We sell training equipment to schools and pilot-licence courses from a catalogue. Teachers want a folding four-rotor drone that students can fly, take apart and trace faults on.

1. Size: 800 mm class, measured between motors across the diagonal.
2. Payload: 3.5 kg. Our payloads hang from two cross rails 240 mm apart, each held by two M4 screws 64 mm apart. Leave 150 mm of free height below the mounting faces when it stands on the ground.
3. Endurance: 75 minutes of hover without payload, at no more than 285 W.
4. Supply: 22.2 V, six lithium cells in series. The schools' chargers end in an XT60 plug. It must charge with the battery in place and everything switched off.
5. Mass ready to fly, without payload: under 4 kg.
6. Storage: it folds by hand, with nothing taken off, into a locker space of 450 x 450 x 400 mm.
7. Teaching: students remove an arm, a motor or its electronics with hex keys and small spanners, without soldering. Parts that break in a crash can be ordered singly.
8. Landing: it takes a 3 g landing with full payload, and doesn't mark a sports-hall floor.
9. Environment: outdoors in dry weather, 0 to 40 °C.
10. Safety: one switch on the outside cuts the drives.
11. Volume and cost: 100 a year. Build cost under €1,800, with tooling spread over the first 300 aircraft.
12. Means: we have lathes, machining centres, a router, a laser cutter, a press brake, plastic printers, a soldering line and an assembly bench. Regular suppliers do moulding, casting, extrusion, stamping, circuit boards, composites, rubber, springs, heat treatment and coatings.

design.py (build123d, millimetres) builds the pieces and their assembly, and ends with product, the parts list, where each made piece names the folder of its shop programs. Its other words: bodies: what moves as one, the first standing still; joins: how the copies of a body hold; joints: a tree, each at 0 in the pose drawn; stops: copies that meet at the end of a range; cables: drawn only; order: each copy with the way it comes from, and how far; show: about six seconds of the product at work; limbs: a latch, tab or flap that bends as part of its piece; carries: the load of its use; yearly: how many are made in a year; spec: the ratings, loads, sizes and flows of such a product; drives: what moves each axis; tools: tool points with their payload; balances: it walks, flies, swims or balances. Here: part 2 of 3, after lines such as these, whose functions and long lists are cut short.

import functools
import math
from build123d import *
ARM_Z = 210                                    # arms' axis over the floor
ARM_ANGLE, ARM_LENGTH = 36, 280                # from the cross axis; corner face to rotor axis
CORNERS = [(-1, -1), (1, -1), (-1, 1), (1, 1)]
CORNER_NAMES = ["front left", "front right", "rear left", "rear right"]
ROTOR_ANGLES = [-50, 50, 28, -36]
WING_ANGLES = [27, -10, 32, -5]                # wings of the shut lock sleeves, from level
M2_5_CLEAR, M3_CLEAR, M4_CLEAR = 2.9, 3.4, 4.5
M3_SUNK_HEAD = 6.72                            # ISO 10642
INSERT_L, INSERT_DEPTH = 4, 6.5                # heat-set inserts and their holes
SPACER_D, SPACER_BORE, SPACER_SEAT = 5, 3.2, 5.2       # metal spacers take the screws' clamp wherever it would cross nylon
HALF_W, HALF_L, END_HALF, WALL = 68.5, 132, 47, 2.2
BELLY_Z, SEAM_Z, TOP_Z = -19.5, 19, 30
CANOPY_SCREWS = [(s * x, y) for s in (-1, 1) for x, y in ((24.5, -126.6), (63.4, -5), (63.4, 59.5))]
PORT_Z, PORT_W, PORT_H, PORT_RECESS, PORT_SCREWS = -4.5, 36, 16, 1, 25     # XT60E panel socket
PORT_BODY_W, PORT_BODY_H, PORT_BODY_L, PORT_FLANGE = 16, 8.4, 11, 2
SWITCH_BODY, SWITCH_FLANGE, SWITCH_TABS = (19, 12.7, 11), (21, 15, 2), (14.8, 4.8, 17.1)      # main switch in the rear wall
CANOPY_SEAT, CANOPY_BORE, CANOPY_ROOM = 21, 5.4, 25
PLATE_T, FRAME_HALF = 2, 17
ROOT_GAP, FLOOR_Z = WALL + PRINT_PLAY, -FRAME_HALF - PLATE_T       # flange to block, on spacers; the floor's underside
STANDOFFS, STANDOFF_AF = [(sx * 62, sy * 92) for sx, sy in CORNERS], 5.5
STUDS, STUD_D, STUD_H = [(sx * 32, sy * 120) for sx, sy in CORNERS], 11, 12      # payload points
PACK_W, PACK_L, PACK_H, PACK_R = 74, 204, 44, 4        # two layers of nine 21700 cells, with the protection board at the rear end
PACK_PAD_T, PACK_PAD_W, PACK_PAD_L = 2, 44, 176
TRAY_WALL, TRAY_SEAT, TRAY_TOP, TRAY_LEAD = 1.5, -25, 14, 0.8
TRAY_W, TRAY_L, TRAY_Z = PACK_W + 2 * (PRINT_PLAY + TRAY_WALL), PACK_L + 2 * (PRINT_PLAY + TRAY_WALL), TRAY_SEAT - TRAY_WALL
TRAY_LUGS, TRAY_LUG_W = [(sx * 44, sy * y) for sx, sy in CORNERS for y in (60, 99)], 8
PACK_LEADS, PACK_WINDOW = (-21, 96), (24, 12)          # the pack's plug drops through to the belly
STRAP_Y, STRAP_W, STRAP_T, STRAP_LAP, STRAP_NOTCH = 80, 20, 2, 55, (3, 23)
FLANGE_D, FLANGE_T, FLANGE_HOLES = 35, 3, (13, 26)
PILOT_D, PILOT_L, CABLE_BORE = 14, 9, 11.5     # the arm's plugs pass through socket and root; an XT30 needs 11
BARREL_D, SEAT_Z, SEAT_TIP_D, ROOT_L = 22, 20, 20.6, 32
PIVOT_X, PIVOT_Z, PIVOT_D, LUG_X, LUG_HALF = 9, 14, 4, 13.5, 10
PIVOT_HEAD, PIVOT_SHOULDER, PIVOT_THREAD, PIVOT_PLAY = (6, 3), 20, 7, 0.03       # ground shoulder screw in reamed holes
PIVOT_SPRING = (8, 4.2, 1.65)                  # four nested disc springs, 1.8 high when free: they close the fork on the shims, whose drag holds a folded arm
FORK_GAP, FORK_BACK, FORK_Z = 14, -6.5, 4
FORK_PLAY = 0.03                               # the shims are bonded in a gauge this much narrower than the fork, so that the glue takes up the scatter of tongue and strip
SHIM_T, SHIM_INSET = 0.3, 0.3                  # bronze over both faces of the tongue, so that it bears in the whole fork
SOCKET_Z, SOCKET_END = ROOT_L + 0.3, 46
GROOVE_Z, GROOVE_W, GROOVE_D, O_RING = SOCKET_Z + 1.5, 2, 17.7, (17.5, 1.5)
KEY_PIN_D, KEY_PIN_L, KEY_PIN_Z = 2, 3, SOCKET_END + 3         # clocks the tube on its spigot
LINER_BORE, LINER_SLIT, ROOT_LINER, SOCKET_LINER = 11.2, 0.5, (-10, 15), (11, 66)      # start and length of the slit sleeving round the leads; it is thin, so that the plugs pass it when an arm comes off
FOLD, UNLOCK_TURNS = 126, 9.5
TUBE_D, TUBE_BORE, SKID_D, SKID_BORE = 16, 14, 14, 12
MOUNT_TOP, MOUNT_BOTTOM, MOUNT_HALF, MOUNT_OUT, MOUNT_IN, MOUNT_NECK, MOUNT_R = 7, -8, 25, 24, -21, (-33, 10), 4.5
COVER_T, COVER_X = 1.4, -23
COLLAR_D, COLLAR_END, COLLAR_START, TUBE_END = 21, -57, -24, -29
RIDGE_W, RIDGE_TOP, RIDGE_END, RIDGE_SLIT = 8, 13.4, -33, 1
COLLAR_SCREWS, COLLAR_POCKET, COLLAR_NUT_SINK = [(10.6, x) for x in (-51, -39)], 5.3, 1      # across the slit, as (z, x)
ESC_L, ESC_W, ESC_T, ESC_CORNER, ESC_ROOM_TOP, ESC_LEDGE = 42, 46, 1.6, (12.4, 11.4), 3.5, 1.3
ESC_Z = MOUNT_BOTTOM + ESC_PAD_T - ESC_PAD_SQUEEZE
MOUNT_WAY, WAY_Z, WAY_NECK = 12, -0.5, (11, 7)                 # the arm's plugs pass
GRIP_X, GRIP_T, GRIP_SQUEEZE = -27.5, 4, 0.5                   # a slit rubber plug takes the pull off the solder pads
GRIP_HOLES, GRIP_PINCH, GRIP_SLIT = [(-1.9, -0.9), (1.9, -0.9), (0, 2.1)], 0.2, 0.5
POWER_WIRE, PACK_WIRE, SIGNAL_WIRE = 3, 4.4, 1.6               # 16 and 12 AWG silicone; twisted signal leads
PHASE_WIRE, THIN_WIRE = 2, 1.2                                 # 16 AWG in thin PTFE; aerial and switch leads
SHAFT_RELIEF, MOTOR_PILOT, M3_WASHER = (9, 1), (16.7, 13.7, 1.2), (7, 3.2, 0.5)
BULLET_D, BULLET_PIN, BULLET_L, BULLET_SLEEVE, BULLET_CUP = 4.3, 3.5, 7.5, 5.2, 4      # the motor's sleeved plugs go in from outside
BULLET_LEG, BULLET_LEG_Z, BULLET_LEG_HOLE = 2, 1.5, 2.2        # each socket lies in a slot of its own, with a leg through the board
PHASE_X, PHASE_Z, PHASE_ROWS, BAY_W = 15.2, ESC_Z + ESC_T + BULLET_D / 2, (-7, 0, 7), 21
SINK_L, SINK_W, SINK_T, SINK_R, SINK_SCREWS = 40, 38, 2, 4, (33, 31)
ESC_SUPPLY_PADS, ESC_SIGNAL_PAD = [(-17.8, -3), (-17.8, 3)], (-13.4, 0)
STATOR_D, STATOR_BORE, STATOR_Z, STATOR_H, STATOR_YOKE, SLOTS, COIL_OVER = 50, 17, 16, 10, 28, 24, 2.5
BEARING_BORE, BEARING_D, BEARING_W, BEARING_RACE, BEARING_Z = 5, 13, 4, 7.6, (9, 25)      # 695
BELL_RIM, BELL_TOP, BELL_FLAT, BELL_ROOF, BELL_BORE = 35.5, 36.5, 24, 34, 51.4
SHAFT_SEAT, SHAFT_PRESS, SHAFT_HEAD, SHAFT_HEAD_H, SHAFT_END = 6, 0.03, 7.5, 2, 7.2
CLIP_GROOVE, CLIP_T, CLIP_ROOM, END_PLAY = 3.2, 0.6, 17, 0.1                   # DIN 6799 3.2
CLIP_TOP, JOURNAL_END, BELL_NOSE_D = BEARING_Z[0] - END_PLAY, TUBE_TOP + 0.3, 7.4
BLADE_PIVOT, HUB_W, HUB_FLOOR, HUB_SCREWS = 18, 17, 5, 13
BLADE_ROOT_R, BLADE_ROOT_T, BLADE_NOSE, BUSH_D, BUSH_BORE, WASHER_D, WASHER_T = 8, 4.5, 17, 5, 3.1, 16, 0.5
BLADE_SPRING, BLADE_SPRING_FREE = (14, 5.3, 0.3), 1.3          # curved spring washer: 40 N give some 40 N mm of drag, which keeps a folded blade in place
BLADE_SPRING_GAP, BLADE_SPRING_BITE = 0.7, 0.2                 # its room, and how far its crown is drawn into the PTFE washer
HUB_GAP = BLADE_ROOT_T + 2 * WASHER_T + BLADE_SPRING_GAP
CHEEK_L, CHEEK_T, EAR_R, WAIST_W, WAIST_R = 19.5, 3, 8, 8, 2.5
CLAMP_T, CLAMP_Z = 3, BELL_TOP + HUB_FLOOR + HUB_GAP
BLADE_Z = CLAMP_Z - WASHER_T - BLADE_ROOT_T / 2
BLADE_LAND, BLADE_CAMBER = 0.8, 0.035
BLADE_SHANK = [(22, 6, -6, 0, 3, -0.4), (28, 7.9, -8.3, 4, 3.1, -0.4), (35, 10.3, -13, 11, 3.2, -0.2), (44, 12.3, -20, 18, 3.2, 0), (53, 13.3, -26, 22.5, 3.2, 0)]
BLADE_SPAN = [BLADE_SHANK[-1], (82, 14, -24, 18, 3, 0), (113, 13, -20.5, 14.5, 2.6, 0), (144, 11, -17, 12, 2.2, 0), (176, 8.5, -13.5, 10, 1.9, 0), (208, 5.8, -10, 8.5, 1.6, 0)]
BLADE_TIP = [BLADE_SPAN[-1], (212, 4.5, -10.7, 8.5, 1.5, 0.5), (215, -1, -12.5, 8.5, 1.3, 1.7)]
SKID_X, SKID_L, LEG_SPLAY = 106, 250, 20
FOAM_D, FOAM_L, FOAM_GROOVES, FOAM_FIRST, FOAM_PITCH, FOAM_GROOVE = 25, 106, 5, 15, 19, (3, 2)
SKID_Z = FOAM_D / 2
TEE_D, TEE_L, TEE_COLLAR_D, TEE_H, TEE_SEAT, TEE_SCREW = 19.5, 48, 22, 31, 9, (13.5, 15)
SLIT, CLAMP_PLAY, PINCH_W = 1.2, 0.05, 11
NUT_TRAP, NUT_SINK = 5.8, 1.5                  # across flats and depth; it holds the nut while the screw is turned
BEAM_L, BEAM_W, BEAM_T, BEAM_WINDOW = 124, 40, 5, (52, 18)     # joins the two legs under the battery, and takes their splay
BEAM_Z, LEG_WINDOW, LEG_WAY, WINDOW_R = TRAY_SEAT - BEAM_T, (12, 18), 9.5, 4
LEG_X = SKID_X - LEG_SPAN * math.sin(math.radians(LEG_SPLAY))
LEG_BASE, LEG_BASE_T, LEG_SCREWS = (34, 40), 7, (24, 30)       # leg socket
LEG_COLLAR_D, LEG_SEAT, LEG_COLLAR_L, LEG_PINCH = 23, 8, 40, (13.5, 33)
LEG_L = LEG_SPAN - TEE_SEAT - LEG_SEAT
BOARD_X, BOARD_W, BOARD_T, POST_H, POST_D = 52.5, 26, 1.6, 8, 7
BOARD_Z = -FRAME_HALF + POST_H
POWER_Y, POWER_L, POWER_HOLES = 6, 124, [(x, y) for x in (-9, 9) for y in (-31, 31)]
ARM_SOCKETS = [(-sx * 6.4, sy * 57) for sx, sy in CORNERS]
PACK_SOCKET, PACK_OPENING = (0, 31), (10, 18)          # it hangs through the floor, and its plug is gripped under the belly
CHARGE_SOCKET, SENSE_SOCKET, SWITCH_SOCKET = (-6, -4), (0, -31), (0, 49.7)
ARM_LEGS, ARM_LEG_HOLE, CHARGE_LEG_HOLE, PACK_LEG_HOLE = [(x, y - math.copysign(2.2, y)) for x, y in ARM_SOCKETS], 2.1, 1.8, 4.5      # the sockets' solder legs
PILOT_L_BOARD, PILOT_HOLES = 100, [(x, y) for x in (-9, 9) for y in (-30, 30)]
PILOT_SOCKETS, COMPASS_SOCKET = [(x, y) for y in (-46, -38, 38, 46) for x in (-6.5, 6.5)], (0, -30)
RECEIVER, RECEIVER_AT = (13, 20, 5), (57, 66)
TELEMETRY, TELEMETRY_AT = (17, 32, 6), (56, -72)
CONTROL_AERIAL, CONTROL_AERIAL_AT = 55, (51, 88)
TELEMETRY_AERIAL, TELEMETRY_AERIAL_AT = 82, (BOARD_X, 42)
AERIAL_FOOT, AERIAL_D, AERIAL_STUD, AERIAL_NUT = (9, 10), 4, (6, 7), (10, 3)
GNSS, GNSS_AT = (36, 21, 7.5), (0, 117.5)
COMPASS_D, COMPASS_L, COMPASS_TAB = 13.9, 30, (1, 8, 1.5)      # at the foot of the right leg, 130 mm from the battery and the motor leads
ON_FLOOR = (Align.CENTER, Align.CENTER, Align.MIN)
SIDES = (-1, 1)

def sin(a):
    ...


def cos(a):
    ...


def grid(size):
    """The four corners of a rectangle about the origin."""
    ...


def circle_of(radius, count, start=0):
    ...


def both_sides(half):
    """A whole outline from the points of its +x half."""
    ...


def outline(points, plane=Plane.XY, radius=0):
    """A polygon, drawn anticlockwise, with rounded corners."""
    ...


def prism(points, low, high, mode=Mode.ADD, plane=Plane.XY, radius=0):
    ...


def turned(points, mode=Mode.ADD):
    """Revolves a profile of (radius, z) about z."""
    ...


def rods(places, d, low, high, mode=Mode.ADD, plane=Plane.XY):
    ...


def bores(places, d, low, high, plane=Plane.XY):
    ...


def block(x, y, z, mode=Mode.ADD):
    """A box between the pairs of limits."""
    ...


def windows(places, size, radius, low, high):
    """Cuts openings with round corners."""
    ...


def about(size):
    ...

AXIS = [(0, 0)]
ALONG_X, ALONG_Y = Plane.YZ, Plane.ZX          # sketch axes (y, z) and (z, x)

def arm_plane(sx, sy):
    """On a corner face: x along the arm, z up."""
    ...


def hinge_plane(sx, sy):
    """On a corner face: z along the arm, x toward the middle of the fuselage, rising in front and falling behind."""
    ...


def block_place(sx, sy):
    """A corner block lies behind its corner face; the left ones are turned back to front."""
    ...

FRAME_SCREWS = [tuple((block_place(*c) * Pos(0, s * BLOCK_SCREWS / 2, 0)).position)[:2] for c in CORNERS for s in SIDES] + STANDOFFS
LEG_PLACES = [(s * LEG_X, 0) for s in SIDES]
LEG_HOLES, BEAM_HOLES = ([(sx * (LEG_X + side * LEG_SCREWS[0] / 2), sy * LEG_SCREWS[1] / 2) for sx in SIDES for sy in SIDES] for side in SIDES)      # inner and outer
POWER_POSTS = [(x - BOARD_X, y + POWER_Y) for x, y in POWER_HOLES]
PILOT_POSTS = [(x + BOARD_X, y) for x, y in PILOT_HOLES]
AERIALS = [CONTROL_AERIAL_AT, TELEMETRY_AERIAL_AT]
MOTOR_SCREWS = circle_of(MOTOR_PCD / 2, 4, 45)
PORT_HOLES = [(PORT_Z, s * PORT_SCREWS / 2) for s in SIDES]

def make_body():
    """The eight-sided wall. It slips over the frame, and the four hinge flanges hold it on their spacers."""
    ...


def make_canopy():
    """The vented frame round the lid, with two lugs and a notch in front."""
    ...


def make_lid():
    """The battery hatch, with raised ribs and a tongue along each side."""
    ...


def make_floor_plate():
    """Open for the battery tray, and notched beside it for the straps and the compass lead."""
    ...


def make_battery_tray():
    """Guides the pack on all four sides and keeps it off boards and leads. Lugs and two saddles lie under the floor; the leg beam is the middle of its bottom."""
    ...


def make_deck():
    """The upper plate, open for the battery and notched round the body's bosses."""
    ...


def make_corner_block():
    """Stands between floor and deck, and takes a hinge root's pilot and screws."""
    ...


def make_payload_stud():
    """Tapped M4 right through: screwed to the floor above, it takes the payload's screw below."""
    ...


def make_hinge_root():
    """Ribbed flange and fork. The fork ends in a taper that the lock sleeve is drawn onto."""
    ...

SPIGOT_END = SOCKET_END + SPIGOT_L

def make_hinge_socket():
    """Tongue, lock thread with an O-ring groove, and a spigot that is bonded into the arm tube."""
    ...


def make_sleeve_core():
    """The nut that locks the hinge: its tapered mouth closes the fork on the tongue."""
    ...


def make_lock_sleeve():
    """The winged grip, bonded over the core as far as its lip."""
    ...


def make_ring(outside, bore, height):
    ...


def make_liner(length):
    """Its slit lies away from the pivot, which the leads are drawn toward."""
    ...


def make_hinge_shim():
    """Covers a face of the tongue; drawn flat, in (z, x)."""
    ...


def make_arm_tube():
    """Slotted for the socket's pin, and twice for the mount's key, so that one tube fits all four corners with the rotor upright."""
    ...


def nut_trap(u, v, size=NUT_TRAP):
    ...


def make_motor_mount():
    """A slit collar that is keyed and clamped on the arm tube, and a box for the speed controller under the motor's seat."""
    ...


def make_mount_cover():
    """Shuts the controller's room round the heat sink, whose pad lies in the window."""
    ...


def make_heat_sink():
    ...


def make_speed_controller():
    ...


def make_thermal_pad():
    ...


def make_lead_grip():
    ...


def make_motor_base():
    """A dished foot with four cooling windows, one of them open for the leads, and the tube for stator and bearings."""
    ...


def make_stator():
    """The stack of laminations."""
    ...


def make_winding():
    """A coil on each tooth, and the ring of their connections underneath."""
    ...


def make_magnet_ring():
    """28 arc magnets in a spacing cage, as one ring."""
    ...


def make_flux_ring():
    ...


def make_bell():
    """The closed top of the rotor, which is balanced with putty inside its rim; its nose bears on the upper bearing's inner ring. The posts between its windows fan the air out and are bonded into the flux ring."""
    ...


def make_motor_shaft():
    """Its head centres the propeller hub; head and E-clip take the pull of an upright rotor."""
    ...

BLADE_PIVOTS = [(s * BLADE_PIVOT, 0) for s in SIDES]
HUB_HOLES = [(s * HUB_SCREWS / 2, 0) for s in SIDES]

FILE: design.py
def hub_outline():
    """A middle and two round ears, joined by a waist."""
    with BuildSketch(mode=Mode.PRIVATE) as sketch:
        add(outline(both_sides([(CHEEK_L / 2, -HUB_W / 2), (BLADE_PIVOT, -WAIST_W / 2), (BLADE_PIVOT, WAIST_W / 2), (CHEEK_L / 2, HUB_W / 2)])))
        with Locations(*BLADE_PIVOTS):
            Circle(EAR_R)
        fillet([v for v in sketch.vertices() if CHEEK_L / 2 + 1 < abs(v.X) < BLADE_PIVOT and abs(v.Y) > 1], WAIST_R)
    return sketch.sketch


def make_hub():
    """Screwed on the bell. Its two cheeks carry the clamp plate and stop the blades."""
    with BuildPart() as part:
        extrude(hub_outline(), HUB_FLOOR)
        with Locations(*((0, s * (HUB_W - CHEEK_T) / 2, HUB_FLOOR) for s in SIDES)):
            Box(CHEEK_L, CHEEK_T, HUB_GAP, align=ON_FLOOR)
        bores(AXIS, SHAFT_HEAD + 0.1, 0, HUB_FLOOR)
        bores(HUB_HOLES, 3.2, 0, HUB_FLOOR)
        bores(BLADE_PIVOTS, 3, 0, HUB_FLOOR)
    return part.part


CLAMP_OVAL, CLAMP_PIERCING = (4, 6.5), [(s * (BLADE_PIVOT + x), y) for s in SIDES for x, y in circle_of(5.3, 4, 45)]


def make_clamp_plate():
    with BuildPart() as part:
        with BuildSketch():
            add(hub_outline())
            with Locations(*HUB_HOLES):
                SlotOverall(CLAMP_OVAL[1], CLAMP_OVAL[0], rotation=90, mode=Mode.SUBTRACT)
        extrude(amount=CLAMP_T)
        bores(BLADE_PIVOTS, BUSH_BORE, 0, CLAMP_T)
        bores(CLAMP_PIERCING, 2.5, 0, CLAMP_T)
    return part.part


def make_blade_bush():
    return make_ring(BUSH_D, BUSH_BORE, HUB_GAP)


def make_blade_washer():
    return make_ring(WASHER_D, BUSH_D + 0.2, WASHER_T)


def skin(side, radius, lead, trail, pitch, thick, rise):
    """A line across the blade, from the leading edge back: its upper face (side 1), its lower (-1) or its camber line (0)."""
    chord, stations, points = lead - trail, (0, 0.04, 0.14, 0.33, 0.55, 0.78, 1), []
    for u in stations:
        y = lead - u * chord
        middle = rise + y * math.tan(math.radians(pitch)) + 4 * BLADE_CAMBER * chord * u * (1 - u)
        points.append(Vector(radius - BLADE_PIVOT, y, middle + side * (BLADE_LAND + (thick - BLADE_LAND) * 2.6 * math.sqrt(u) * (1 - u)) / 2))
    return Edge.make_spline(points, parameters=[u ** 0.75 for u in stations])


def aerofoil(*row):
    """A cambered section, with a small land at each edge."""
    lower, upper = (skin(side, *row) for side in SIDES)
    return Face(Wire([upper, Edge.make_line(upper @ 1, lower @ 1), lower, Edge.make_line(lower @ 0, upper @ 0)]))


@functools.cache
def make_blade_ccw():
    """Turns anticlockwise, seen from above. The origin is its pivot. Blades are weighed and paired to 0.02 g."""
    spread = math.degrees(math.acos(BLADE_ROOT_R / BLADE_NOSE))
    with BuildPart() as part:
        loft([aerofoil(*row) for row in BLADE_SHANK])
        loft([aerofoil(*row) for row in BLADE_SPAN])
        loft([aerofoil(*row) for row in BLADE_TIP], ruled=True)
        with BuildSketch():
            Circle(BLADE_ROOT_R)
            Polygon((0, 0), (BLADE_ROOT_R * cos(spread), -BLADE_ROOT_R * sin(spread)), (BLADE_NOSE, 0), (BLADE_ROOT_R * cos(spread), BLADE_ROOT_R * sin(spread)), align=None)
        extrude(amount=BLADE_ROOT_T / 2, both=True)
        bores(AXIS, BUSH_D + 0.2, *about(BLADE_ROOT_T))
    return part.part


def make_blade_cw():
    with BuildPart() as part:
        add(mirror(make_blade_ccw(), Plane.XZ, mode=Mode.PRIVATE))
    return part.part


# ======== Landing gear ========

LEG_PLANE = Plane(origin=(0, 0, 0), x_dir=(cos(LEG_SPLAY), 0, sin(LEG_SPLAY)), z_dir=(sin(LEG_SPLAY), 0, -cos(LEG_SPLAY)))


def make_leg_beam():
    with BuildPart() as part:
        Box(BEAM_L, BEAM_W, BEAM_T, align=ON_FLOOR)
        windows(AXIS, BEAM_WINDOW, WINDOW_R, 0, BEAM_T)
        windows(LEG_PLACES, LEG_WINDOW, WINDOW_R, 0, BEAM_T)
        bores(BEAM_HOLES, M3_CLEAR, 0, BEAM_T)
        with Locations(*((x, y, BEAM_T) for x, y in LEG_HOLES)):       # flush under the battery
            CounterSinkHole(M3_CLEAR / 2, M3_SUNK_HEAD / 2, BEAM_T, 90)
    return part.part


def make_leg_socket():
    """Screwed under the beam; its slit collar pinches the leg, and the compass lead comes up through its seat."""
    with BuildPart(mode=Mode.PRIVATE) as collar:
        rods(AXIS, LEG_COLLAR_D, -6, LEG_COLLAR_L)
        block((0, LEG_PINCH[0] + 6), about(PINCH_W), (LEG_PINCH[1] - 7, LEG_COLLAR_L))
    with BuildPart(mode=Mode.PRIVATE) as cuts:
        rods(AXIS, TUBE_D + CLAMP_PLAY, LEG_SEAT, LEG_COLLAR_L)
        rods(AXIS, LEG_WAY, -LEG_SEAT, LEG_SEAT)
        turned([(0, LEG_COLLAR_L - 0.6), (TUBE_D / 2, LEG_COLLAR_L - 0.6), (TUBE_D / 2 + 0.6, LEG_COLLAR_L), (0, LEG_COLLAR_L)])
        block((0, LEG_COLLAR_D), about(SLIT), (LEG_SEAT + 10, LEG_COLLAR_L))
        rods([LEG_PINCH[::-1]], M3_CLEAR, *about(PINCH_W), plane=ALONG_Y)
        rods([LEG_PINCH[::-1]], 7, -LEG_COLLAR_D, -PINCH_W / 2, plane=ALONG_Y)
        prism(nut_trap(*LEG_PINCH[::-1]), PINCH_W / 2 - NUT_SINK, LEG_COLLAR_D, plane=ALONG_Y)
    with BuildPart() as part:
        add(LEG_PLANE * collar.part)
        split(bisect_by=Plane.XY, keep=Keep.BOTTOM)
        prism(both_sides([(LEG_BASE[0] / 2, y) for y in about(LEG_BASE[1])]), -LEG_BASE_T, 0, radius=5)
        add(LEG_PLANE * cuts.part, mode=Mode.SUBTRACT)
        bores(grid(LEG_SCREWS), 4, -LEG_BASE_T, 0)
    return part.part


TEE_HOLES = [(s * TEE_SCREW[0], TEE_SCREW[1]) for s in SIDES]


def make_tee():
    """Slit from above: two screws draw it shut on leg and skid. The skid runs along y."""
    with BuildPart() as part:
        rods(AXIS, TEE_D, *about(TEE_L), plane=ALONG_Y)
        turned([(0, 0), (TEE_D / 2 - 0.5, 0), (TEE_COLLAR_D / 2, 12), (TEE_COLLAR_D / 2, TEE_H - 0.6), (TEE_COLLAR_D / 2 - 0.6, TEE_H), (0, TEE_H)])
        prism(both_sides([(TEE_L / 2 - 2, 0), (TEE_SCREW[0] + 4, TEE_SCREW[1] + 6)]), *about(PINCH_W), plane=ALONG_X, radius=3)
        bores(AXIS, SKID_D + CLAMP_PLAY, *about(TEE_L), ALONG_Y)
        bores(AXIS, TUBE_D + CLAMP_PLAY, TEE_SEAT, TEE_H)
        turned([(0, TEE_H - 0.6), (TUBE_D / 2, TEE_H - 0.6), (TUBE_D / 2 + 0.6, TEE_H), (0, TEE_H)], Mode.SUBTRACT)
        block(about(SLIT), about(TEE_L), (0, TEE_H), Mode.SUBTRACT)
        bores(TEE_HOLES, M3_CLEAR, *about(PINCH_W), ALONG_X)
        bores(TEE_HOLES, 6.8, PINCH_W / 2, TEE_COLLAR_D, ALONG_X)
        for hole in TEE_HOLES:
            prism(nut_trap(*hole), -TEE_COLLAR_D, NUT_SINK - PINCH_W / 2, Mode.SUBTRACT, ALONG_X)
    return part.part


FOAM_BORE = SKID_D - 0.6                       # stretched onto the skid


def make_foam_sleeve():
    width, depth = FOAM_GROOVE
    with BuildPart() as part:
        turned([(FOAM_BORE / 2, 0), (FOAM_D / 2 - 1.5, 0), (FOAM_D / 2, 1.5), (FOAM_D / 2, FOAM_L - 1.5), (FOAM_D / 2 - 1.5, FOAM_L), (FOAM_BORE / 2, FOAM_L)])
        with Locations(*((0, 0, FOAM_FIRST + k * FOAM_PITCH - width / 2) for k in range(FOAM_GROOVES))):
            add(make_ring(FOAM_D + 1, FOAM_D - 2 * depth, width), mode=Mode.SUBTRACT)
    return part.part


# ======== Boards ========

def make_board(length, holes):
    with BuildPart() as part:
        with BuildSketch():
            RectangleRounded(BOARD_W, length, 2)
        extrude(amount=BOARD_T)
        bores(holes, 3.2, 0, BOARD_T)
    return part.part


def make_power_board():
    with BuildPart() as part:
        add(make_board(POWER_L, POWER_HOLES))
        bores([(x + u, y) for x, y in ARM_LEGS for u in about(XT30[4])], ARM_LEG_HOLE, 0, BOARD_T)
        bores([(CHARGE_SOCKET[0] + u, CHARGE_SOCKET[1]) for u in about(XT30[4])], CHARGE_LEG_HOLE, 0, BOARD_T)
        bores([(PACK_SOCKET[0], PACK_SOCKET[1] + v) for v in about(XT60[4])], PACK_LEG_HOLE, 0, BOARD_T)
    return part.part


def make_flight_controller():
    return make_board(PILOT_L_BOARD, PILOT_HOLES)


# ======== Bought parts ========

def make_screw(d, length, button=False):
    """ISO 4762 cap screw or ISO 7380 button screw."""
    head, high, key = {2.5: (4.7, 1.4, 1.5), 3: (5.7, 1.65, 2), 4: (7.6, 2.2, 2.5)}[d] if button else {3: (5.5, 3, 2.5)}[d]
    crown = [(head / 2, 0.15 * high), (0.42 * head, 0.55 * high), (0.26 * head, high)] if button else [(head / 2, high - 0.3), (head / 2 - 0.25, high)]
    with BuildPart() as part:
        turned([(0, -length), (0.38 * d, -length), (d / 2, 0.12 * d - length), (d / 2, 0), (head / 2, 0), *crown, (0, high)])
        prism(circle_of(key / math.sqrt(3), 6), 0.45 * high, high, Mode.SUBTRACT)
    return part.part


def make_sunk_screw(length):
    """ISO 10642 M3."""
    with BuildPart() as part:
        turned([(0, -length), (1.2, -length), (1.5, 0.3 - length), (1.5, 1.5 - M3_SUNK_HEAD / 2), (M3_SUNK_HEAD / 2, 0), (0, 0)])
        prism(circle_of(2 / math.sqrt(3), 6), -1.1, 0, Mode.SUBTRACT)
    return part.part


def make_lock_nut():
    with BuildPart() as part:
        prism(circle_of(5.5 / math.sqrt(3), 6), 0, 2.4)
        turned([(0, 2.4), (2.6, 2.4), (2.6, 3.4), (2.2, 4), (0, 4)])
        bores(AXIS, 3, 0, 4)
    return part.part


def make_nut(d, across, height):
    with BuildPart() as part:
        prism(circle_of(across / math.sqrt(3), 6), 0, height)
        bores(AXIS, d, 0, height)
    return part.part


def make_pivot_screw():
    """Shoulder screw with an M3 end."""
    head, high, shoulder, end = PIVOT_HEAD[0] / 2, PIVOT_HEAD[1], (PIVOT_D - PIVOT_PLAY) / 2, -PIVOT_SHOULDER - PIVOT_THREAD
    with BuildPart() as part:
        turned([(0, end), (1.2, end), (1.5, end + 0.3), (1.5, -PIVOT_SHOULDER), (shoulder - 0.3, -PIVOT_SHOULDER), (shoulder, 0.3 - PIVOT_SHOULDER), (shoulder, 0),
                (head, 0), (head, high - 0.3), (head - 0.3, high), (0, high)])
        prism(circle_of(2 / math.sqrt(3), 6), 0.45 * high, high, Mode.SUBTRACT)
    return part.part


def make_blade_spring():
    """Bowed one way: two edges stand on the hub, and the crown presses the blade."""
    outside, bore, thick = BLADE_SPRING
    height, half = BLADE_SPRING_GAP + BLADE_SPRING_BITE, outside / 2
    radius = (half ** 2 + (height - thick) ** 2) / (2 * (height - thick))
    with BuildPart() as part:
        add(make_ring(outside, bore, height + thick))
        rods([(0, height - thick - radius)], 2 * (radius + thick), *about(2 * outside), Mode.INTERSECT, ALONG_X)
        bores([(0, height - thick - radius)], 2 * radius, *about(2 * outside), ALONG_X)
    return part.part


def make_key_pin():
    """ISO 2338."""
    with BuildPart() as part:
        rods(AXIS, KEY_PIN_D, 0, KEY_PIN_L)
        chamfer(part.edges().filter_by(GeomType.CIRCLE), 0.2)
    return part.part


def make_spacer(length):
    return make_ring(SPACER_D, SPACER_BORE, length)


def make_insert(d):
    with BuildPart() as part:
        rods(AXIS, d + 1, -INSERT_L, 0)
        bores(AXIS, d, -INSERT_L, 0)
    return part.part


def make_standoff(height):
    with BuildPart() as part:
        prism(circle_of(STANDOFF_AF / math.sqrt(3), 6, 30), 0, height)
        bores(AXIS, 3, 0, height)
    return part.part


def make_o_ring():
    with BuildPart() as part:
        Torus(sum(O_RING) / 2, O_RING[1] / 2)
    return part.part


def make_e_clip():
    with BuildPart() as part:
        with BuildSketch():
            Circle(3.5)
            Circle(CLIP_GROOVE / 2, mode=Mode.SUBTRACT)
            Polygon((0, -1.35), (4, -1.35), (4, 1.35), (0, 1.35), align=None, mode=Mode.SUBTRACT)
        extrude(amount=CLIP_T)
    return part.part


def make_box(size, radius):
    """A cased unit or a pad."""
    with BuildPart() as part:
        with BuildSketch():
            RectangleRounded(size[0], size[1], radius)
        extrude(amount=size[2])
    return part.part


def make_battery():
    with BuildPart() as part:
        Box(PACK_W, PACK_L, PACK_H, align=ON_FLOOR)
        fillet(part.edges().filter_by(Axis.Y), PACK_R)
    return part.part


def make_battery_pad():
    return make_box((PACK_PAD_W, PACK_PAD_L, PACK_PAD_T), 5)


def make_strap():
    """Hook-and-loop strap round battery and tray, lapped on top."""
    height, corner = TRAY_WALL + PACK_PAD_T + PACK_H, PACK_R + (TRAY_W - PACK_W) / 2
    with BuildPart() as part:
        with BuildSketch(Plane.XZ) as sketch:
            with Locations((0, height / 2)):
                Rectangle(TRAY_W + 2 * STRAP_T, height + 2 * STRAP_T)
                fillet(sketch.vertices().group_by(Axis.Y)[-1], corner + STRAP_T)
                fillet(sketch.vertices().group_by(Axis.Y)[0], STRAP_T)
            with BuildSketch(mode=Mode.SUBTRACT) as inside:
                with Locations((0, height / 2)):
                    Rectangle(TRAY_W, height)
                fillet(inside.vertices().group_by(Axis.Y)[-1], corner)
        extrude(amount=STRAP_W / 2, both=True)
        block(about(STRAP_LAP), about(STRAP_W), (height + STRAP_T, height + 2 * STRAP_T))
    return part.part


def make_switch():
    """Changeover rocker switch; z points out of the wall. The narrower block is its row of three tabs."""
    with BuildPart() as part:
        for x, y, depth in (SWITCH_BODY, SWITCH_TABS):
            block(about(x), about(y), (-depth, 0))
        block(about(SWITCH_FLANGE[0]), about(SWITCH_FLANGE[1]), (0, SWITCH_FLANGE[2]))
        prism([(-8.3, SWITCH_FLANGE[2]), (8.3, SWITCH_FLANGE[2]), (8.3, 5.1), (-8.3, 3.1)], -5, 5, plane=Plane.XZ)
    return part.part


def make_aerial(length):
    """A quarter-wave whip that hangs from its threaded stud."""
    foot, whip = AERIAL_FOOT[0] / 2, AERIAL_D / 2
    with BuildPart() as part:
        turned([(0, -length), (whip - 0.8, -length), (whip, 0.8 - length), (whip, -2 * AERIAL_FOOT[1]), (foot, -AERIAL_FOOT[1]), (foot, 0), (0, 0)])
        rods(AXIS, AERIAL_STUD[0], 0, AERIAL_STUD[1])
    return part.part


def make_compass():
    """A potted stick; its tab stands in the tee's slit and gives it its heading."""
    with BuildPart() as part:
        rods(AXIS, COMPASS_D, 0, COMPASS_L)
        chamfer(part.edges().group_by(Axis.Z)[-1], 1)
        block(about(COMPASS_TAB[0]), about(COMPASS_TAB[1]), (-COMPASS_TAB[2], 0))
    return part.part


def make_port():
    """XT60E-F panel socket; z points out of the wall."""
    with BuildPart() as part:
        prism(both_sides([(17, -5.5), (17, 5.5)]), 0, PORT_FLANGE, radius=3)
        block(about(PORT_BODY_W), about(PORT_BODY_H), (-PORT_BODY_L, PORT_FLANGE + 3.5))
        bores([(s * PORT_SCREWS / 2, 0) for s in SIDES], M2_5_CLEAR, 0, PORT_FLANGE)
        bores([(s * 3.6, 0) for s in SIDES], 3.5, -3, PORT_FLANGE + 3.5)
    return part.part


def make_port_cap():
    """The socket's rubber dust cap: lobed, with a pull tab across its middle."""
    with BuildPart() as part:
        with BuildSketch(Plane.XZ):
            with Locations((0, PORT_FLANGE + 1.5)):
                Rectangle(31, 3)
            with Locations(*((s * x, PORT_FLANGE + z) for s in SIDES for x, z in ((12.5, 2), (6.8, 2.6)))):
                Circle(3)
            with Locations((0, PORT_FLANGE + 4)):
                Rectangle(40, 8, mode=Mode.INTERSECT)
        extrude(amount=6.5, both=True)
        block(about(9.5), (-9, 8.5), (PORT_FLANGE, PORT_FLANGE + 5.6))
        block(about(PORT_BODY_W - 0.4), about(PORT_BODY_H - 0.4), (PORT_FLANGE, PORT_FLANGE + 3.5), Mode.SUBTRACT)
        bores([(s * PORT_SCREWS / 2, 0) for s in SIDES], 5, PORT_FLANGE, PORT_FLANGE + 1.8)
    return part.part


# Plugs and sockets: width, depth, the socket's height, how far the plug stands out of it, pitch of the poles
XT30, XT60, GH = (10.2, 5.2, 9, 7, 5), (15.6, 8, 15, 14, 7.2), (8.2, 4.2, 4.2, 3, 1.25)
GH3, GH5 = (7, *GH[1:]), (9.5, *GH[1:])        # JST GH: only leads with 5 V on pin 1 have four poles; the arms' have three, the main switch's five, of which it uses every other one
PLUG_GRIP = 0.02


def keyed(kind, inset):
    """The section of a plug, with one side chamfered so that it goes in one way only."""
    x, y = kind[0] / 2 - inset, kind[1] / 2 - inset
    return [(-x, -y), (x - y / 2, -y), (x, -y / 2), (x, y / 2), (x - y / 2, y), (-x, y)]


def make_socket(kind):
    with BuildPart() as part:
        prism(keyed(kind, 0), 0, kind[2])
        prism(keyed(kind, 0.6), 0.4 * kind[2], kind[2], Mode.SUBTRACT)
    return part.part


def make_bullet_socket():
    with BuildPart() as part:
        rods(AXIS, BULLET_D, 0, BULLET_L)
        rods([(BULLET_LEG_Z, 0)], BULLET_LEG, -BULLET_D / 2 - ESC_T, 0, plane=ALONG_Y)
        bores(AXIS, BULLET_PIN, 2.5, BULLET_L)
    return part.part


def make_bullet_plug():
    with BuildPart() as part:
        rods(AXIS, BULLET_PIN + 2 * PLUG_GRIP, 3, BULLET_L)
        rods(AXIS, BULLET_SLEEVE, BULLET_L, BULLET_L + BULLET_CUP)
    return part.part


def make_plug(kind):
    with BuildPart() as part:
        prism(keyed(kind, 0.6 - PLUG_GRIP), 0.4 * kind[2], kind[2])
        prism(keyed(kind, 0), kind[2], kind[2] + kind[3])
    return part.part


# ======== Places ========

HULL = Pos(0, 0, ARM_Z)
OVER = Rot(180, 0, 0)
HINGES = [HULL * hinge_plane(*c).location for c in CORNERS]
MOUNTS = [HULL * arm_plane(sx, sy).location * Pos(ARM_LENGTH, 0, 0) * Rot(180 * (sy > 0), 0, 0) for sx, sy in CORNERS]
ROTORS = [Pos(m.position) * Rot(0, 0, a) * Rot(180 * (sy > 0), 0, 0) for m, a, (sx, sy) in zip(MOUNTS, ROTOR_ANGLES, CORNERS)]
BLADE_AXES = [r * Rot(0, 0, a) * Pos(BLADE_PIVOT, 0, 0) for r in ROTORS for a in (0, 180)]
BLADES = [b * Pos(0, 0, BLADE_Z) * Rot(180 * (CORNERS[k // 2][1] > 0), 0, 0) for k, b in enumerate(BLADE_AXES)]
CCW, CW = (0, 1, 6, 7), (2, 3, 4, 5)           # diagonal rotors turn the same way
PIVOTS = [h * Pos(PIVOT_X, 0, PIVOT_Z) * Rot(90 * sx * sy, 0, 0) * Rot(0, 0, 90) for h, (sx, sy) in zip(HINGES, CORNERS)]      # z up
SLEEVES = [HULL * arm_plane(sx, sy).location * Rot(sx * a, 0, 0) * ALONG_X.location for a, (sx, sy) in zip(WING_ANGLES, CORNERS)]
LEG_SOCKETS = [HULL * Rot(0, 0, 180 * (s < 0)) * Pos(LEG_X, 0, BEAM_Z) for s in SIDES]
TEES = [Rot(0, 0, 180 * (s < 0)) * Pos(SKID_X, 0, SKID_Z) * Rot(0, -LEG_SPLAY, 0) for s in SIDES]
PINCHES = [p * LEG_PLANE.location * Pos(LEG_PINCH[0], 0, LEG_PINCH[1]) * Rot(90, 0, 0) for p in LEG_SOCKETS] + [t * Pos(0, y, z) * Rot(0, 90, 0) for t in TEES for y, z in TEE_HOLES]
PORT = HULL * Pos(0, PORT_RECESS - HALF_L, PORT_Z) * Rot(90, 0, 0)
SWITCH = HULL * Pos(0, HALF_L, 0) * Rot(-90, 0, 0)
COLLAR_PINCHES = [m * Pos(x, 0, z) * Rot(90, 0, 0) for m in MOUNTS for z, x in COLLAR_SCREWS]

BULLETS = [m * Pos(PHASE_X, y, PHASE_Z) * ALONG_X.location for m in MOUNTS for y in PHASE_ROWS]
POWER, PILOT = HULL * Pos(-BOARD_X, POWER_Y, BOARD_Z), HULL * Pos(BOARD_X, 0, BOARD_Z)
ARM_PLUGS = [POWER * Pos(x, y, BOARD_T + XT30[1] / 2) * Rot(0, 0, 180 * (y > 0)) * Rot(90, 0, 0) for x, y in ARM_SOCKETS]
PACK_PLUG, CHARGE_PLUG = POWER * Pos(*PACK_SOCKET) * Rot(0, 0, 90) * OVER, POWER * Pos(*CHARGE_SOCKET, BOARD_T) * Rot(0, 0, 180)      # the chamfered side of every power socket is its minus
SIGNAL_PLUGS = [PILOT * Pos(x, y, BOARD_T) for x, y in PILOT_SOCKETS] + [POWER * Pos(*SENSE_SOCKET, BOARD_T), POWER * Pos(*SWITCH_SOCKET, BOARD_T), PILOT * Pos(*COMPASS_SOCKET, BOARD_T)]
THROTTLE_PLUGS, SWITCH_PLUG = [SIGNAL_PLUGS[k] for k in (0, 1, 6, 7)], SIGNAL_PLUGS[9]
UNIT_PLUGS = [SIGNAL_PLUGS[k] for k in (2, 3, 4, 5, 10, 8)]    # telemetry, receiver, satellite module, sense lead, compass; the sense lead's end on the power board
FLOOR_TOP = HULL * Pos(0, 0, -FRAME_HALF)

if __name__ == "__main__":
    cap_screw = {n: make_screw(3, n) for n in (10, 12, 14)}
    button = {size: make_screw(*size, button=True) for size in ((2.5, 8), (2.5, 10), (3, 5), (3, 8), (3, 14), (3, 18), (4, 8))}
    nut, small_insert, insert = make_lock_nut(), make_insert(2.5), make_insert(3)

    def copies(places, piece):
        return [place * piece for place in places]

    def at(base, points, z=0, turn=Location()):
        return [base * Pos(x, y, z) * turn for x, y in points]

    def on_each(bases, points=AXIS, z=0, turn=Location()):
        return [place for base in bases for place in at(base, points, z, turn)]

    assembly = Compound(children=[
        HULL * Pos(0, 0, FLOOR_Z) * make_floor_plate(),  # Floor plate-1
        HULL * Pos(0, 0, FRAME_HALF) * make_deck(),  # Deck-1
        HULL * make_body(),  # Body-1
        HULL * make_canopy(),  # Canopy-1
        HULL * make_lid(),  # Lid-1
        *copies([HULL * block_place(*c) for c in CORNERS], make_corner_block()),  # Corner block
        *copies(at(FLOOR_TOP, STANDOFFS), make_standoff(2 * FRAME_HALF)),  # Standoff
        *copies(at(FLOOR_TOP, FRAME_SCREWS, -PLATE_T, OVER) + at(HULL, FRAME_SCREWS, FRAME_HALF + PLATE_T), button[3, 8]),  # Frame screw
        *copies(at(FLOOR_TOP, STUDS, -PLATE_T - STUD_H), make_payload_stud()),  # Payload stud
        *copies(at(FLOOR_TOP, STUDS), button[4, 8]),  # Stud screw
        *copies(at(HULL, CANOPY_SCREWS, SEAM_Z) + at(PORT, [(x, 0) for z, x in PORT_HOLES]) + on_each(MOUNTS, grid(SINK_SCREWS), MOUNT_BOTTOM + COVER_T, OVER), small_insert),  # Small insert
        *copies(at(HULL, CANOPY_SCREWS, CANOPY_SEAT) + at(PORT, [(x, 0) for z, x in PORT_HOLES], PORT_FLANGE) + on_each(MOUNTS, grid(SINK_SCREWS), MOUNT_BOTTOM - SINK_T, OVER), button[2.5, 8]),  # Cover screw
        PORT * make_port(),  # Charge port-1
        PORT * make_port_cap(),  # Port cap-1
        SWITCH * make_switch(),  # Main switch-1
        *copies(on_each(HINGES, grid(FLANGE_HOLES), -ROOT_GAP), make_spacer(ROOT_GAP)),  # Root spacer
        *copies(HINGES, make_hinge_root()),  # Hinge root
        *copies(on_each(HINGES, grid(FLANGE_HOLES), FLANGE_T), cap_screw[12]),  # Root screw
        *copies(on_each(HINGES, z=ROOT_LINER[0]), make_liner(ROOT_LINER[1])),  # Root liner
        *copies(HINGES, make_hinge_socket()),  # Hinge socket
        *copies(on_each(HINGES, z=SOCKET_LINER[0]), make_liner(SOCKET_LINER[1])),  # Socket liner
        *copies(on_each(HINGES, [(CABLE_BORE / 2, 0)], KEY_PIN_Z, ALONG_X.location), make_key_pin()),  # Key pin
        *copies(on_each(HINGES, [(0, (FORK_PLAY - FORK_GAP) / 2), (0, (FORK_GAP - FORK_PLAY) / 2 - SHIM_T)], turn=ALONG_Y.location), make_hinge_shim()),  # Hinge shim
        *copies(on_each(PIVOTS, z=LUG_HALF), make_ring(*PIVOT_SPRING)),  # Pivot spring
        *copies(on_each(PIVOTS, z=LUG_HALF + PIVOT_SPRING[2]), make_pivot_screw()),  # Pivot screw
        *copies(on_each(PIVOTS, z=-LUG_HALF, turn=OVER) + on_each(PINCHES, z=NUT_SINK - PINCH_W / 2, turn=OVER), nut),  # Lock nut
        *copies(on_each(HINGES, z=GROOVE_Z + GROOVE_W / 2), make_o_ring()),  # Sleeve ring
        *copies(SLEEVES, make_sleeve_core()),  # Sleeve core
        *copies(SLEEVES, make_lock_sleeve()),  # Lock sleeve
        *copies(on_each(HINGES, z=SOCKET_END), make_arm_tube()),  # Arm tube
        *copies(MOUNTS, make_motor_mount()),  # Motor mount
        *copies(on_each(COLLAR_PINCHES, z=RIDGE_W / 2), button[2.5, 10]),  # Collar screw
        *copies(on_each(COLLAR_PINCHES, z=COLLAR_NUT_SINK - RIDGE_W / 2, turn=OVER), make_nut(2.5, 5, 2)),  # Collar nut
        *copies(MOUNTS, make_mount_cover()),  # Mount cover
        *copies(on_each(MOUNTS, z=ESC_Z), make_speed_controller()),  # Speed controller
        *copies(BULLETS, make_bullet_socket()),  # Bullet socket
        *copies(BULLETS, make_bullet_plug()),  # Bullet plug
        *copies([m * Pos(GRIP_X, 0, WAY_Z) * ALONG_X.location for m in MOUNTS], make_lead_grip()),  # Lead grip
        *copies(on_each(MOUNTS, z=MOUNT_BOTTOM), make_thermal_pad()),  # Thermal pad
        *copies(on_each(MOUNTS, z=MOUNT_BOTTOM, turn=OVER), make_heat_sink()),  # Heat sink
        *copies(MOUNTS, make_motor_base()),  # Motor base
        *copies(on_each(MOUNTS, MOTOR_SCREWS, ESC_ROOM_TOP), make_spacer(MOUNT_TOP - ESC_ROOM_TOP)),  # Motor spacer
        *copies(on_each(MOUNTS, MOTOR_SCREWS, ESC_ROOM_TOP, OVER), make_ring(*M3_WASHER)),  # Motor washer
        *copies(on_each(MOUNTS, MOTOR_SCREWS, ESC_ROOM_TOP - M3_WASHER[2], OVER), button[3, 8]),  # Motor screw
        *copies(MOUNTS, make_stator()),  # Stator
        *copies(MOUNTS, make_winding()),  # Winding
        *copies([m * Pos(0, 0, z) for m in MOUNTS for z in BEARING_Z], make_ring(BEARING_D, BEARING_RACE + 0.4, BEARING_W)),  # Bearing outer
        *copies([m * Pos(0, 0, z) for m in ROTORS for z in BEARING_Z], make_ring(BEARING_RACE, BEARING_BORE, BEARING_W)),  # Bearing inner
        *copies(ROTORS, make_motor_shaft()),  # Motor shaft
        *copies(on_each(ROTORS, z=CLIP_TOP - CLIP_T), make_e_clip()),  # Shaft clip
        *copies(ROTORS, make_bell()),  # Bell
        *copies(ROTORS, make_flux_ring()),  # Flux ring
        *copies(ROTORS, make_magnet_ring()),  # Magnet ring
        *copies(on_each(ROTORS, z=BELL_TOP), make_hub()),  # Hub
        *copies(on_each(ROTORS, HUB_HOLES, BELL_TOP + HUB_FLOOR), cap_screw[10]),  # Hub screw
        *copies(on_each(BLADE_AXES, z=CLAMP_Z - HUB_GAP), make_blade_bush()),  # Blade bush
        *copies(on_each(BLADE_AXES, z=CLAMP_Z - HUB_GAP), make_blade_spring()),  # Blade spring
        *copies([b * Pos(0, 0, z) for b in BLADE_AXES for z in (CLAMP_Z - HUB_GAP + BLADE_SPRING_GAP, CLAMP_Z - WASHER_T)], make_blade_washer()),  # Blade washer
        *copies([BLADES[k] for k in CCW], make_blade_ccw()),  # Blade CCW
        *copies([BLADES[k] for k in CW], make_blade_cw()),  # Blade CW
        *copies(on_each(ROTORS, z=CLAMP_Z), make_clamp_plate()),  # Clamp plate
        *copies(on_each(BLADE_AXES, z=CLAMP_Z + CLAMP_T), button[3, 14]),  # Blade screw
        HULL * make_battery_tray(),  # Battery tray-1
        *copies(at(HULL, TRAY_LUGS, FLOOR_Z), insert),  # Tray insert
        *copies(at(FLOOR_TOP, TRAY_LUGS), button[3, 8]),  # Tray screw
        HULL * Pos(0, 0, BEAM_Z) * make_leg_beam(),  # Leg beam-1
        *copies(at(HULL, BEAM_HOLES, TRAY_SEAT), make_spacer(FLOOR_Z - TRAY_SEAT)),  # Beam spacer
        *copies(at(FLOOR_TOP, BEAM_HOLES), button[3, 18]),  # Beam screw
        *copies(LEG_SOCKETS, make_leg_socket()),  # Leg socket
        *copies(on_each(LEG_SOCKETS, grid(LEG_SCREWS)), insert),  # Leg insert
        *copies(at(HULL, LEG_HOLES, TRAY_SEAT), make_sunk_screw(10)),  # Leg screw
        *copies(on_each(TEES, z=TEE_SEAT), make_ring(TUBE_D, TUBE_BORE, LEG_L)),  # Leg tube
        *copies(TEES, make_tee()),  # Tee
        *copies(on_each(PINCHES, z=PINCH_W / 2), cap_screw[14]),  # Pinch screw
        *copies([t * Pos(0, SKID_L / 2, 0) * Rot(90, 0, 0) for t in TEES], make_ring(SKID_D, SKID_BORE, SKID_L)),  # Skid tube
        *copies([t * Rot(s * 90, 0, 0) * Pos(0, 0, TEE_L / 2) for t in TEES for s in SIDES], make_foam_sleeve()),  # Foam sleeve
        *copies(at(FLOOR_TOP, POWER_POSTS), make_standoff(POST_H)),  # Board post
        *copies(at(FLOOR_TOP, PILOT_POSTS), make_ring(POST_D, 3, POST_H)),  # Damper
        *copies(at(FLOOR_TOP, POWER_POSTS + PILOT_POSTS, -PLATE_T, OVER) + at(FLOOR_TOP, POWER_POSTS + PILOT_POSTS, POST_H + BOARD_T), button[3, 5]),  # Board screw
        POWER * make_power_board(),  # Power board-1
        PILOT * make_flight_controller(),  # Flight controller-1
        *copies(ARM_PLUGS + [CHARGE_PLUG], make_socket(XT30)),  # Power socket
        *copies(ARM_PLUGS + [CHARGE_PLUG], make_plug(XT30)),  # Power plug
        PACK_PLUG * make_socket(XT60),  # Battery socket-1
        PACK_PLUG * make_plug(XT60),  # Battery plug-1
        *copies(UNIT_PLUGS, make_socket(GH)),  # Signal socket
        *copies(UNIT_PLUGS, make_plug(GH)),  # Signal plug
        *copies(THROTTLE_PLUGS, make_socket(GH3)),  # Throttle socket
        *copies(THROTTLE_PLUGS, make_plug(GH3)),  # Throttle plug
        SWITCH_PLUG * make_socket(GH5),  # Switch socket-1
        SWITCH_PLUG * make_plug(GH5),  # Switch plug-1
        FLOOR_TOP * Pos(*RECEIVER_AT) * make_box(RECEIVER, 1),  # Receiver-1
        FLOOR_TOP * Pos(*TELEMETRY_AT) * make_box(TELEMETRY, 1),  # Telemetry radio-1
        HULL * Pos(*GNSS_AT, FRAME_HALF + PLATE_T) * make_box(GNSS, 3),  # Satellite module-1
        TEES[1] * Pos(0, 0, TEE_SEAT) * make_compass(),  # Compass-1
        HULL * Pos(*CONTROL_AERIAL_AT, FLOOR_Z) * make_aerial(CONTROL_AERIAL),  # Control aerial-1
        HULL * Pos(*TELEMETRY_AERIAL_AT, FLOOR_Z) * make_aerial(TELEMETRY_AERIAL),  # Telemetry aerial-1
        *copies(at(FLOOR_TOP, AERIALS), make_nut(AERIAL_STUD[0], *AERIAL_NUT)),  # Aerial nut
        HULL * Pos(0, 0, TRAY_SEAT) * make_battery_pad(),  # Battery pad-1
        HULL * Pos(0, 0, TRAY_SEAT + PACK_PAD_T) * make_battery(),  # Battery-1
        *copies(at(HULL, [(0, s * STRAP_Y) for s in SIDES], TRAY_Z), make_strap()),  # Battery strap
    ])


# ======== The product ========

def spot(place, x=0, y=0, z=0):
    return [round(v, 3) for v in (place * Pos(x, y, z)).position]


def way(place, x=0, y=0, z=1):
    return [round(v, 5) for v in (place * Pos(x, y, z)).position - place.position]


def named(piece, numbers):
    return [f"{piece}-{n}" for n in numbers]


def of(piece, k, each=1, skip=0):
    """The copies of a piece that belong to the k-th corner or side."""
    return named(piece, range(skip + k * each + 1, skip + (k + 1) * each + 1))


BEND = 3.2                                     # a lead's bend radius, in diameters


def cable(d, finish, *corners):
    """Runs through corners (body, point), bent round each."""
    bodies, points = [c[0] for c in corners], [Vector(*c[1]) for c in corners]
    runs = [(b - a).normalized() for a, b in zip(points, points[1:])]
    through = [(bodies[0], points[0], runs[0])]
    for body, p, a, b in zip(bodies[1:], points[1:], runs, runs[1:]):
        lead = BEND * d * math.tan(math.radians(a.get_angle(b) / 2))
        through += [(body, p - a * max(lead, 1), a), (body, p + b * max(lead, 1), b)] if lead > 0.05 else [(body, p, a)]
    through.append((bodies[-1], points[-1], runs[-1]))
    return {"d": d, "finish": finish, "through": [[body, [round(v, 2) for v in p], [round(v, 3) for v in t]] for body, p, t in through]}


def inside(*points):
    return [("frame", spot(HULL, *p)) for p in points]


# The leads are coiled in the tube: some 30 mm of slack, of which a folded hinge takes 20
COIL_R, COIL_START, COIL_END, COIL_TURNS, COIL_STEPS, COIL_OPENS = 4.9, SPIGOT_END + 6, ARM_LENGTH + TUBE_END - 8, 4, 26, 1.1
LANE_X, LANE_Y = TRAY_W / 2 + 5, TRAY_L / 2 + 4        # the leads run round the outside of the battery tray


def down_the_arm(k, x, y, hole, pad, d):
    """From behind corner block k, through hinge, tube and a hole of the lead grip, to a pad on the speed controller."""
    hinge, mount, arm = HINGES[k], MOUNTS[k], f"{CORNER_NAMES[k]} arm"
    u, v, _ = spot(hinge.inverse() * mount, 0, hole[0], WAY_Z + hole[1])
    first = math.degrees(math.atan2(y, x))
    twist = 360 * COIL_TURNS + (math.degrees(math.atan2(v, u)) - first + 120) % 360 - 120
    coil = []
    for n in range(COIL_STEPS + 1):
        r, a = min(COIL_R, math.hypot(x, y) + COIL_OPENS * n, math.hypot(u, v) + COIL_OPENS * (COIL_STEPS - n)), first + twist * n / COIL_STEPS
        coil.append(spot(hinge, r * cos(a), r * sin(a), COIL_START + (COIL_END - COIL_START) * n / COIL_STEPS))
    outboard = [spot(hinge, x, y, ROOT_L - 1), *coil, spot(mount, GRIP_X + GRIP_T + 2.5, hole[0], WAY_Z + hole[1]), spot(mount, *pad, ESC_Z + ESC_T + d / 2)]
    return [("frame", spot(hinge, x, y, -16)), ("frame", spot(hinge, x, y, 1)), *((arm, p) for p in outboard)]


POLE_COLOURS = ("red rubber", "black rubber")
cables = []
for k, (sx, sy) in enumerate(CORNERS):
    for pole, colour, hole, pad in zip(SIDES, POLE_COLOURS, GRIP_HOLES[1::-1], ESC_SUPPLY_PADS[::-1]):
        x, y, z = spot(HULL.inverse() * ARM_PLUGS[k], pole * XT30[4] / 2, 0, XT30[2] + XT30[3])
        rise = 1.7 * pole * math.copysign(1, way(HINGES[k], 0, 1, 0)[2])
        lane = [(x, sy * 96, rise)] if sx < 0 else [(-LANE_X + 2, sy * LANE_Y, rise - 9), (12, sy * LANE_Y, rise - 9)]
        cables.append(cable(POWER_WIRE, colour, *inside((x, y, z), (x, y + sy * 5, z), *lane), *down_the_arm(k, 0, 1.6 * pole, hole, pad, POWER_WIRE)))
    x, y, z = spot(HULL.inverse() * THROTTLE_PLUGS[k], z=GH[2] + GH[3])
    lane = [(x, y, 11), (LANE_X, sy * 70, 11), (LANE_X, sy * (LANE_Y - 2), 11), (-15, sy * (LANE_Y - 2), 11)] if sx < 0 else [(x, y, 7), (50, sy * 80, 7)]
    cables.append(cable(SIGNAL_WIRE, "white rubber", *inside((x, y, z), *lane), *down_the_arm(k, 2.6, 0, GRIP_HOLES[2], ESC_SIGNAL_PAD, SIGNAL_WIRE)))
    start, bend = PHASE_X + BULLET_L + BULLET_CUP, BEND * PHASE_WIRE + 0.1
    for y in PHASE_ROWS:                       # from each plug round the end of the mount into the motor's base; loops wide enough to bend in
        loop = [(start, y, PHASE_Z), (start + bend, y, PHASE_Z), (start + bend, y, PHASE_Z + 2 * bend), (22, y, PHASE_Z + 2 * bend), (17.5, 0.7 * y, STATOR_Z - COIL_OVER)]
        cables.append(cable(PHASE_WIRE, "black rubber", *((f"{CORNER_NAMES[k]} arm", spot(MOUNTS[k], *p)) for p in loop)))
top = [spot(HULL.inverse() * p, z=GH[2] + GH[3]) for p in SIGNAL_PLUGS]
for pole, colour in zip(SIDES, POLE_COLOURS[::-1]):
    x, y, z = spot(HULL.inverse() * PACK_PLUG, XT60[0] / 2, 0, XT60[2] + XT60[3] - 4.8 + 2.4 * pole)
    u, v = PACK_LEADS[0] + 2.8 * pole, PACK_LEADS[1]
    cables.append(cable(PACK_WIRE, colour, *inside((x, y, z), (x, y + 8, z), (u, v, -43 - 2.4 * pole), (u, v, TRAY_SEAT + PACK_PAD_T))))
    x, y, z = spot(HULL.inverse() * CHARGE_PLUG, -pole * XT30[4] / 2, XT30[1] / 2, XT30[2] + XT30[3] - 3)
    level, back = 6.5 + 1.7 * pole, PORT_RECESS + PORT_BODY_L - HALF_L
    cables.append(cable(POWER_WIRE, colour, *inside((x, y, z), (x, -50, z), (-LANE_X, -84, level), (-LANE_X, -109.8, level), (-24 + 3.6 * pole, -109.8, level - 5), (3.6 * pole, -109.8, PORT_Z + 1.7 + 1.7 * pole), (3.6 * pole, back, PORT_Z))))
for pole, colour in zip((-1, 0, 1), ("white rubber", "black rubber", "red rubber")):      # the main switch's common tab is the middle one
    x, y, level, tab = top[9][0] + 2 * pole * GH[4], top[9][1], 7.4 + 1.5 * pole, pole * (SWITCH_TABS[0] - THIN_WIRE) / 2
    cables.append(cable(THIN_WIRE, colour, *inside((x, y, top[9][2]), (x, y, level), (-LANE_X - 3, LANE_Y + 2, level), (-25, LANE_Y + 2, level), (tab, LANE_Y + 2, pole), (tab, HALF_L - SWITCH_TABS[2], pole))))
stud_z, stud_r = AERIAL_STUD[1] + FLOOR_Z - 1, AERIAL_STUD[0] / 2
cables += [
    cable(SIGNAL_WIRE, "grey rubber", *inside(top[2], (*top[2][:2], 9), (54, -56, 5), (*TELEMETRY_AT, TELEMETRY[2] - FRAME_HALF))),
    cable(SIGNAL_WIRE, "grey rubber", *inside(top[3], (*top[3][:2], 7), (63, -20, 5), (63, 48, 4), (*RECEIVER_AT, RECEIVER[2] - FRAME_HALF))),
    cable(SIGNAL_WIRE, "grey rubber", *inside(top[4], (*top[4][:2], 22), (44, 100, 22), (32, GNSS_AT[1], 22), (GNSS[0] / 2, GNSS_AT[1], 22))),
    cable(SIGNAL_WIRE, "grey rubber", *inside(top[5], (*top[5][:2], 10), (46, 80, 14.5), (44, 108.5, 14.5), (-44, 108.5, 14.5), (-46, 80, 14.5), (*top[8][:2], 10), top[8])),
    cable(SIGNAL_WIRE, "grey rubber", *inside(top[10], (*top[10][:2], 5.5), (50, -53.5, 5.5), (50, -53.5, -12.5), (50, -20, -12.5), (LEG_X, 0, -12.5), (LEG_X, 0, BEAM_Z)),
          ("frame", spot(TEES[1], z=TEE_SEAT + COMPASS_L))),
    cable(THIN_WIRE, "black rubber", *inside((RECEIVER_AT[0] - 3, RECEIVER_AT[1] + RECEIVER[1] / 2, stud_z), (CONTROL_AERIAL_AT[0], CONTROL_AERIAL_AT[1] - stud_r, stud_z))),
    cable(THIN_WIRE, "black rubber", *inside((TELEMETRY_AT[0], TELEMETRY_AT[1] + TELEMETRY[1] / 2, stud_z), (TELEMETRY_AT[0], 18, stud_z), (TELEMETRY_AERIAL_AT[0], TELEMETRY_AERIAL_AT[1] - stud_r, stud_z))),
]

# The sleeves are unscrewed until their wings stand along the pivot, clear of the body.
UNLOCK = [round(360 * UNLOCK_TURNS + (90 - math.degrees(math.atan2(*way(h.inverse() * s, 1, 0, 0)[1::-1]))) % 180) for h, s in zip(HINGES, SLEEVES)]
BLADE_NAMES = [f"Blade CCW-{CCW.index(n) + 1}" if n in CCW else f"Blade CW-{CW.index(n) + 1}" for n in range(8)]
SPIN = [1, -1, -1, 1]
STOW_SPLAY = 22                                # folded rear blades lie outside the legs
UP, DOWN = [0, 0, 1], [0, 0, -1]


def put(copies, direction=None, travel=30, **words):
    return {"put": copies, **({"from": direction, "travel": travel} if direction else {}), **words}


def group(name, *steps):
    return {"group": name, "steps": list(steps)}


bodies, joints, stops, drives = {"frame": [], "lid": ["Lid-1"]}, [], [], []
# Every screw without a lock nut is set with removable threadlocker
joins = [["Port cap-1", "Charge port-1", "press"], ["Main switch-1", "Body-1", "snap"], ["Compass-1", "Leg tube-2", "glue"],
         ["Receiver-1", "Floor plate-1", "glue"], ["Telemetry radio-1", "Floor plate-1", "glue"], ["Satellite module-1", "Deck-1", "glue"], ["Battery pad-1", "Battery tray-1", "glue"],
         *([strap, "Battery-1", "tie"] for strap in named("Battery strap", (1, 2))),
         *([name, "Body-1", "press"] for name in of("Small insert", 0, 8)), *([name, "Battery tray-1", "press"] for name in of("Tray insert", 0, 8)),
         *([name, "Battery tray-1", "glue"] for name in of("Beam spacer", 0, 4)),
         ["Battery socket-1", "Power board-1", "solder"], ["Battery plug-1", "Battery socket-1", "press"],
         *(pair for n in range(1, 6) for pair in ([f"Power socket-{n}", "Power board-1", "solder"], [f"Power plug-{n}", f"Power socket-{n}", "press"])),
         *(pair for n in range(1, 7) for pair in ([f"Signal socket-{n}", "Power board-1" if n == 6 else "Flight controller-1", "solder"], [f"Signal plug-{n}", f"Signal socket-{n}", "press"])),
         *(pair for n in range(1, 5) for pair in ([f"Throttle socket-{n}", "Flight controller-1", "solder"], [f"Throttle plug-{n}", f"Throttle socket-{n}", "press"])),
         ["Switch socket-1", "Power board-1", "solder"], ["Switch plug-1", "Switch socket-1", "press"]]
leg_steps, arm_steps, propeller_steps = [], [], []

for k, side in enumerate(("left", "right")):
    socket, leg, tee, skid = (f"{piece}-{k + 1}" for piece in ("Leg socket", "Leg tube", "Tee", "Skid tube"))
    joins += [[leg, socket, "clamp"], [leg, tee, "clamp"], [skid, tee, "clamp"], *([foam, skid, "press"] for foam in of("Foam sleeve", k, 2)), *([name, socket, "press"] for name in of("Leg insert", k, 4))]
    leg_steps += [
        group(f"{side} leg", put([tee]), put([skid], way(TEES[k], 0, 1, 0), SKID_L), *[put(["Compass-1"], way(TEES[k]), 40)] * (side == "right"), put([leg], way(TEES[k]), 50),
              put(of("Pinch screw", k, 2, 2), way(TEES[k], 1, 0, 0)), put(of("Lock nut", k, 2, 6), way(TEES[k], -1, 0, 0)),
              *(put([foam], way(TEES[k], 0, -s, 0), FOAM_L + 10) for foam, s in zip(of("Foam sleeve", k, 2), SIDES)),
              put([socket], way(TEES[k]), 50), put(of("Leg insert", k, 4), UP, 10),
              put(of("Pinch screw", k), way(PINCHES[k])), put(of("Lock nut", k, 1, 4), way(PINCHES[k], z=-1))),
        put([f"@{side} leg"], DOWN), put(of("Leg screw", k, 2), UP)]
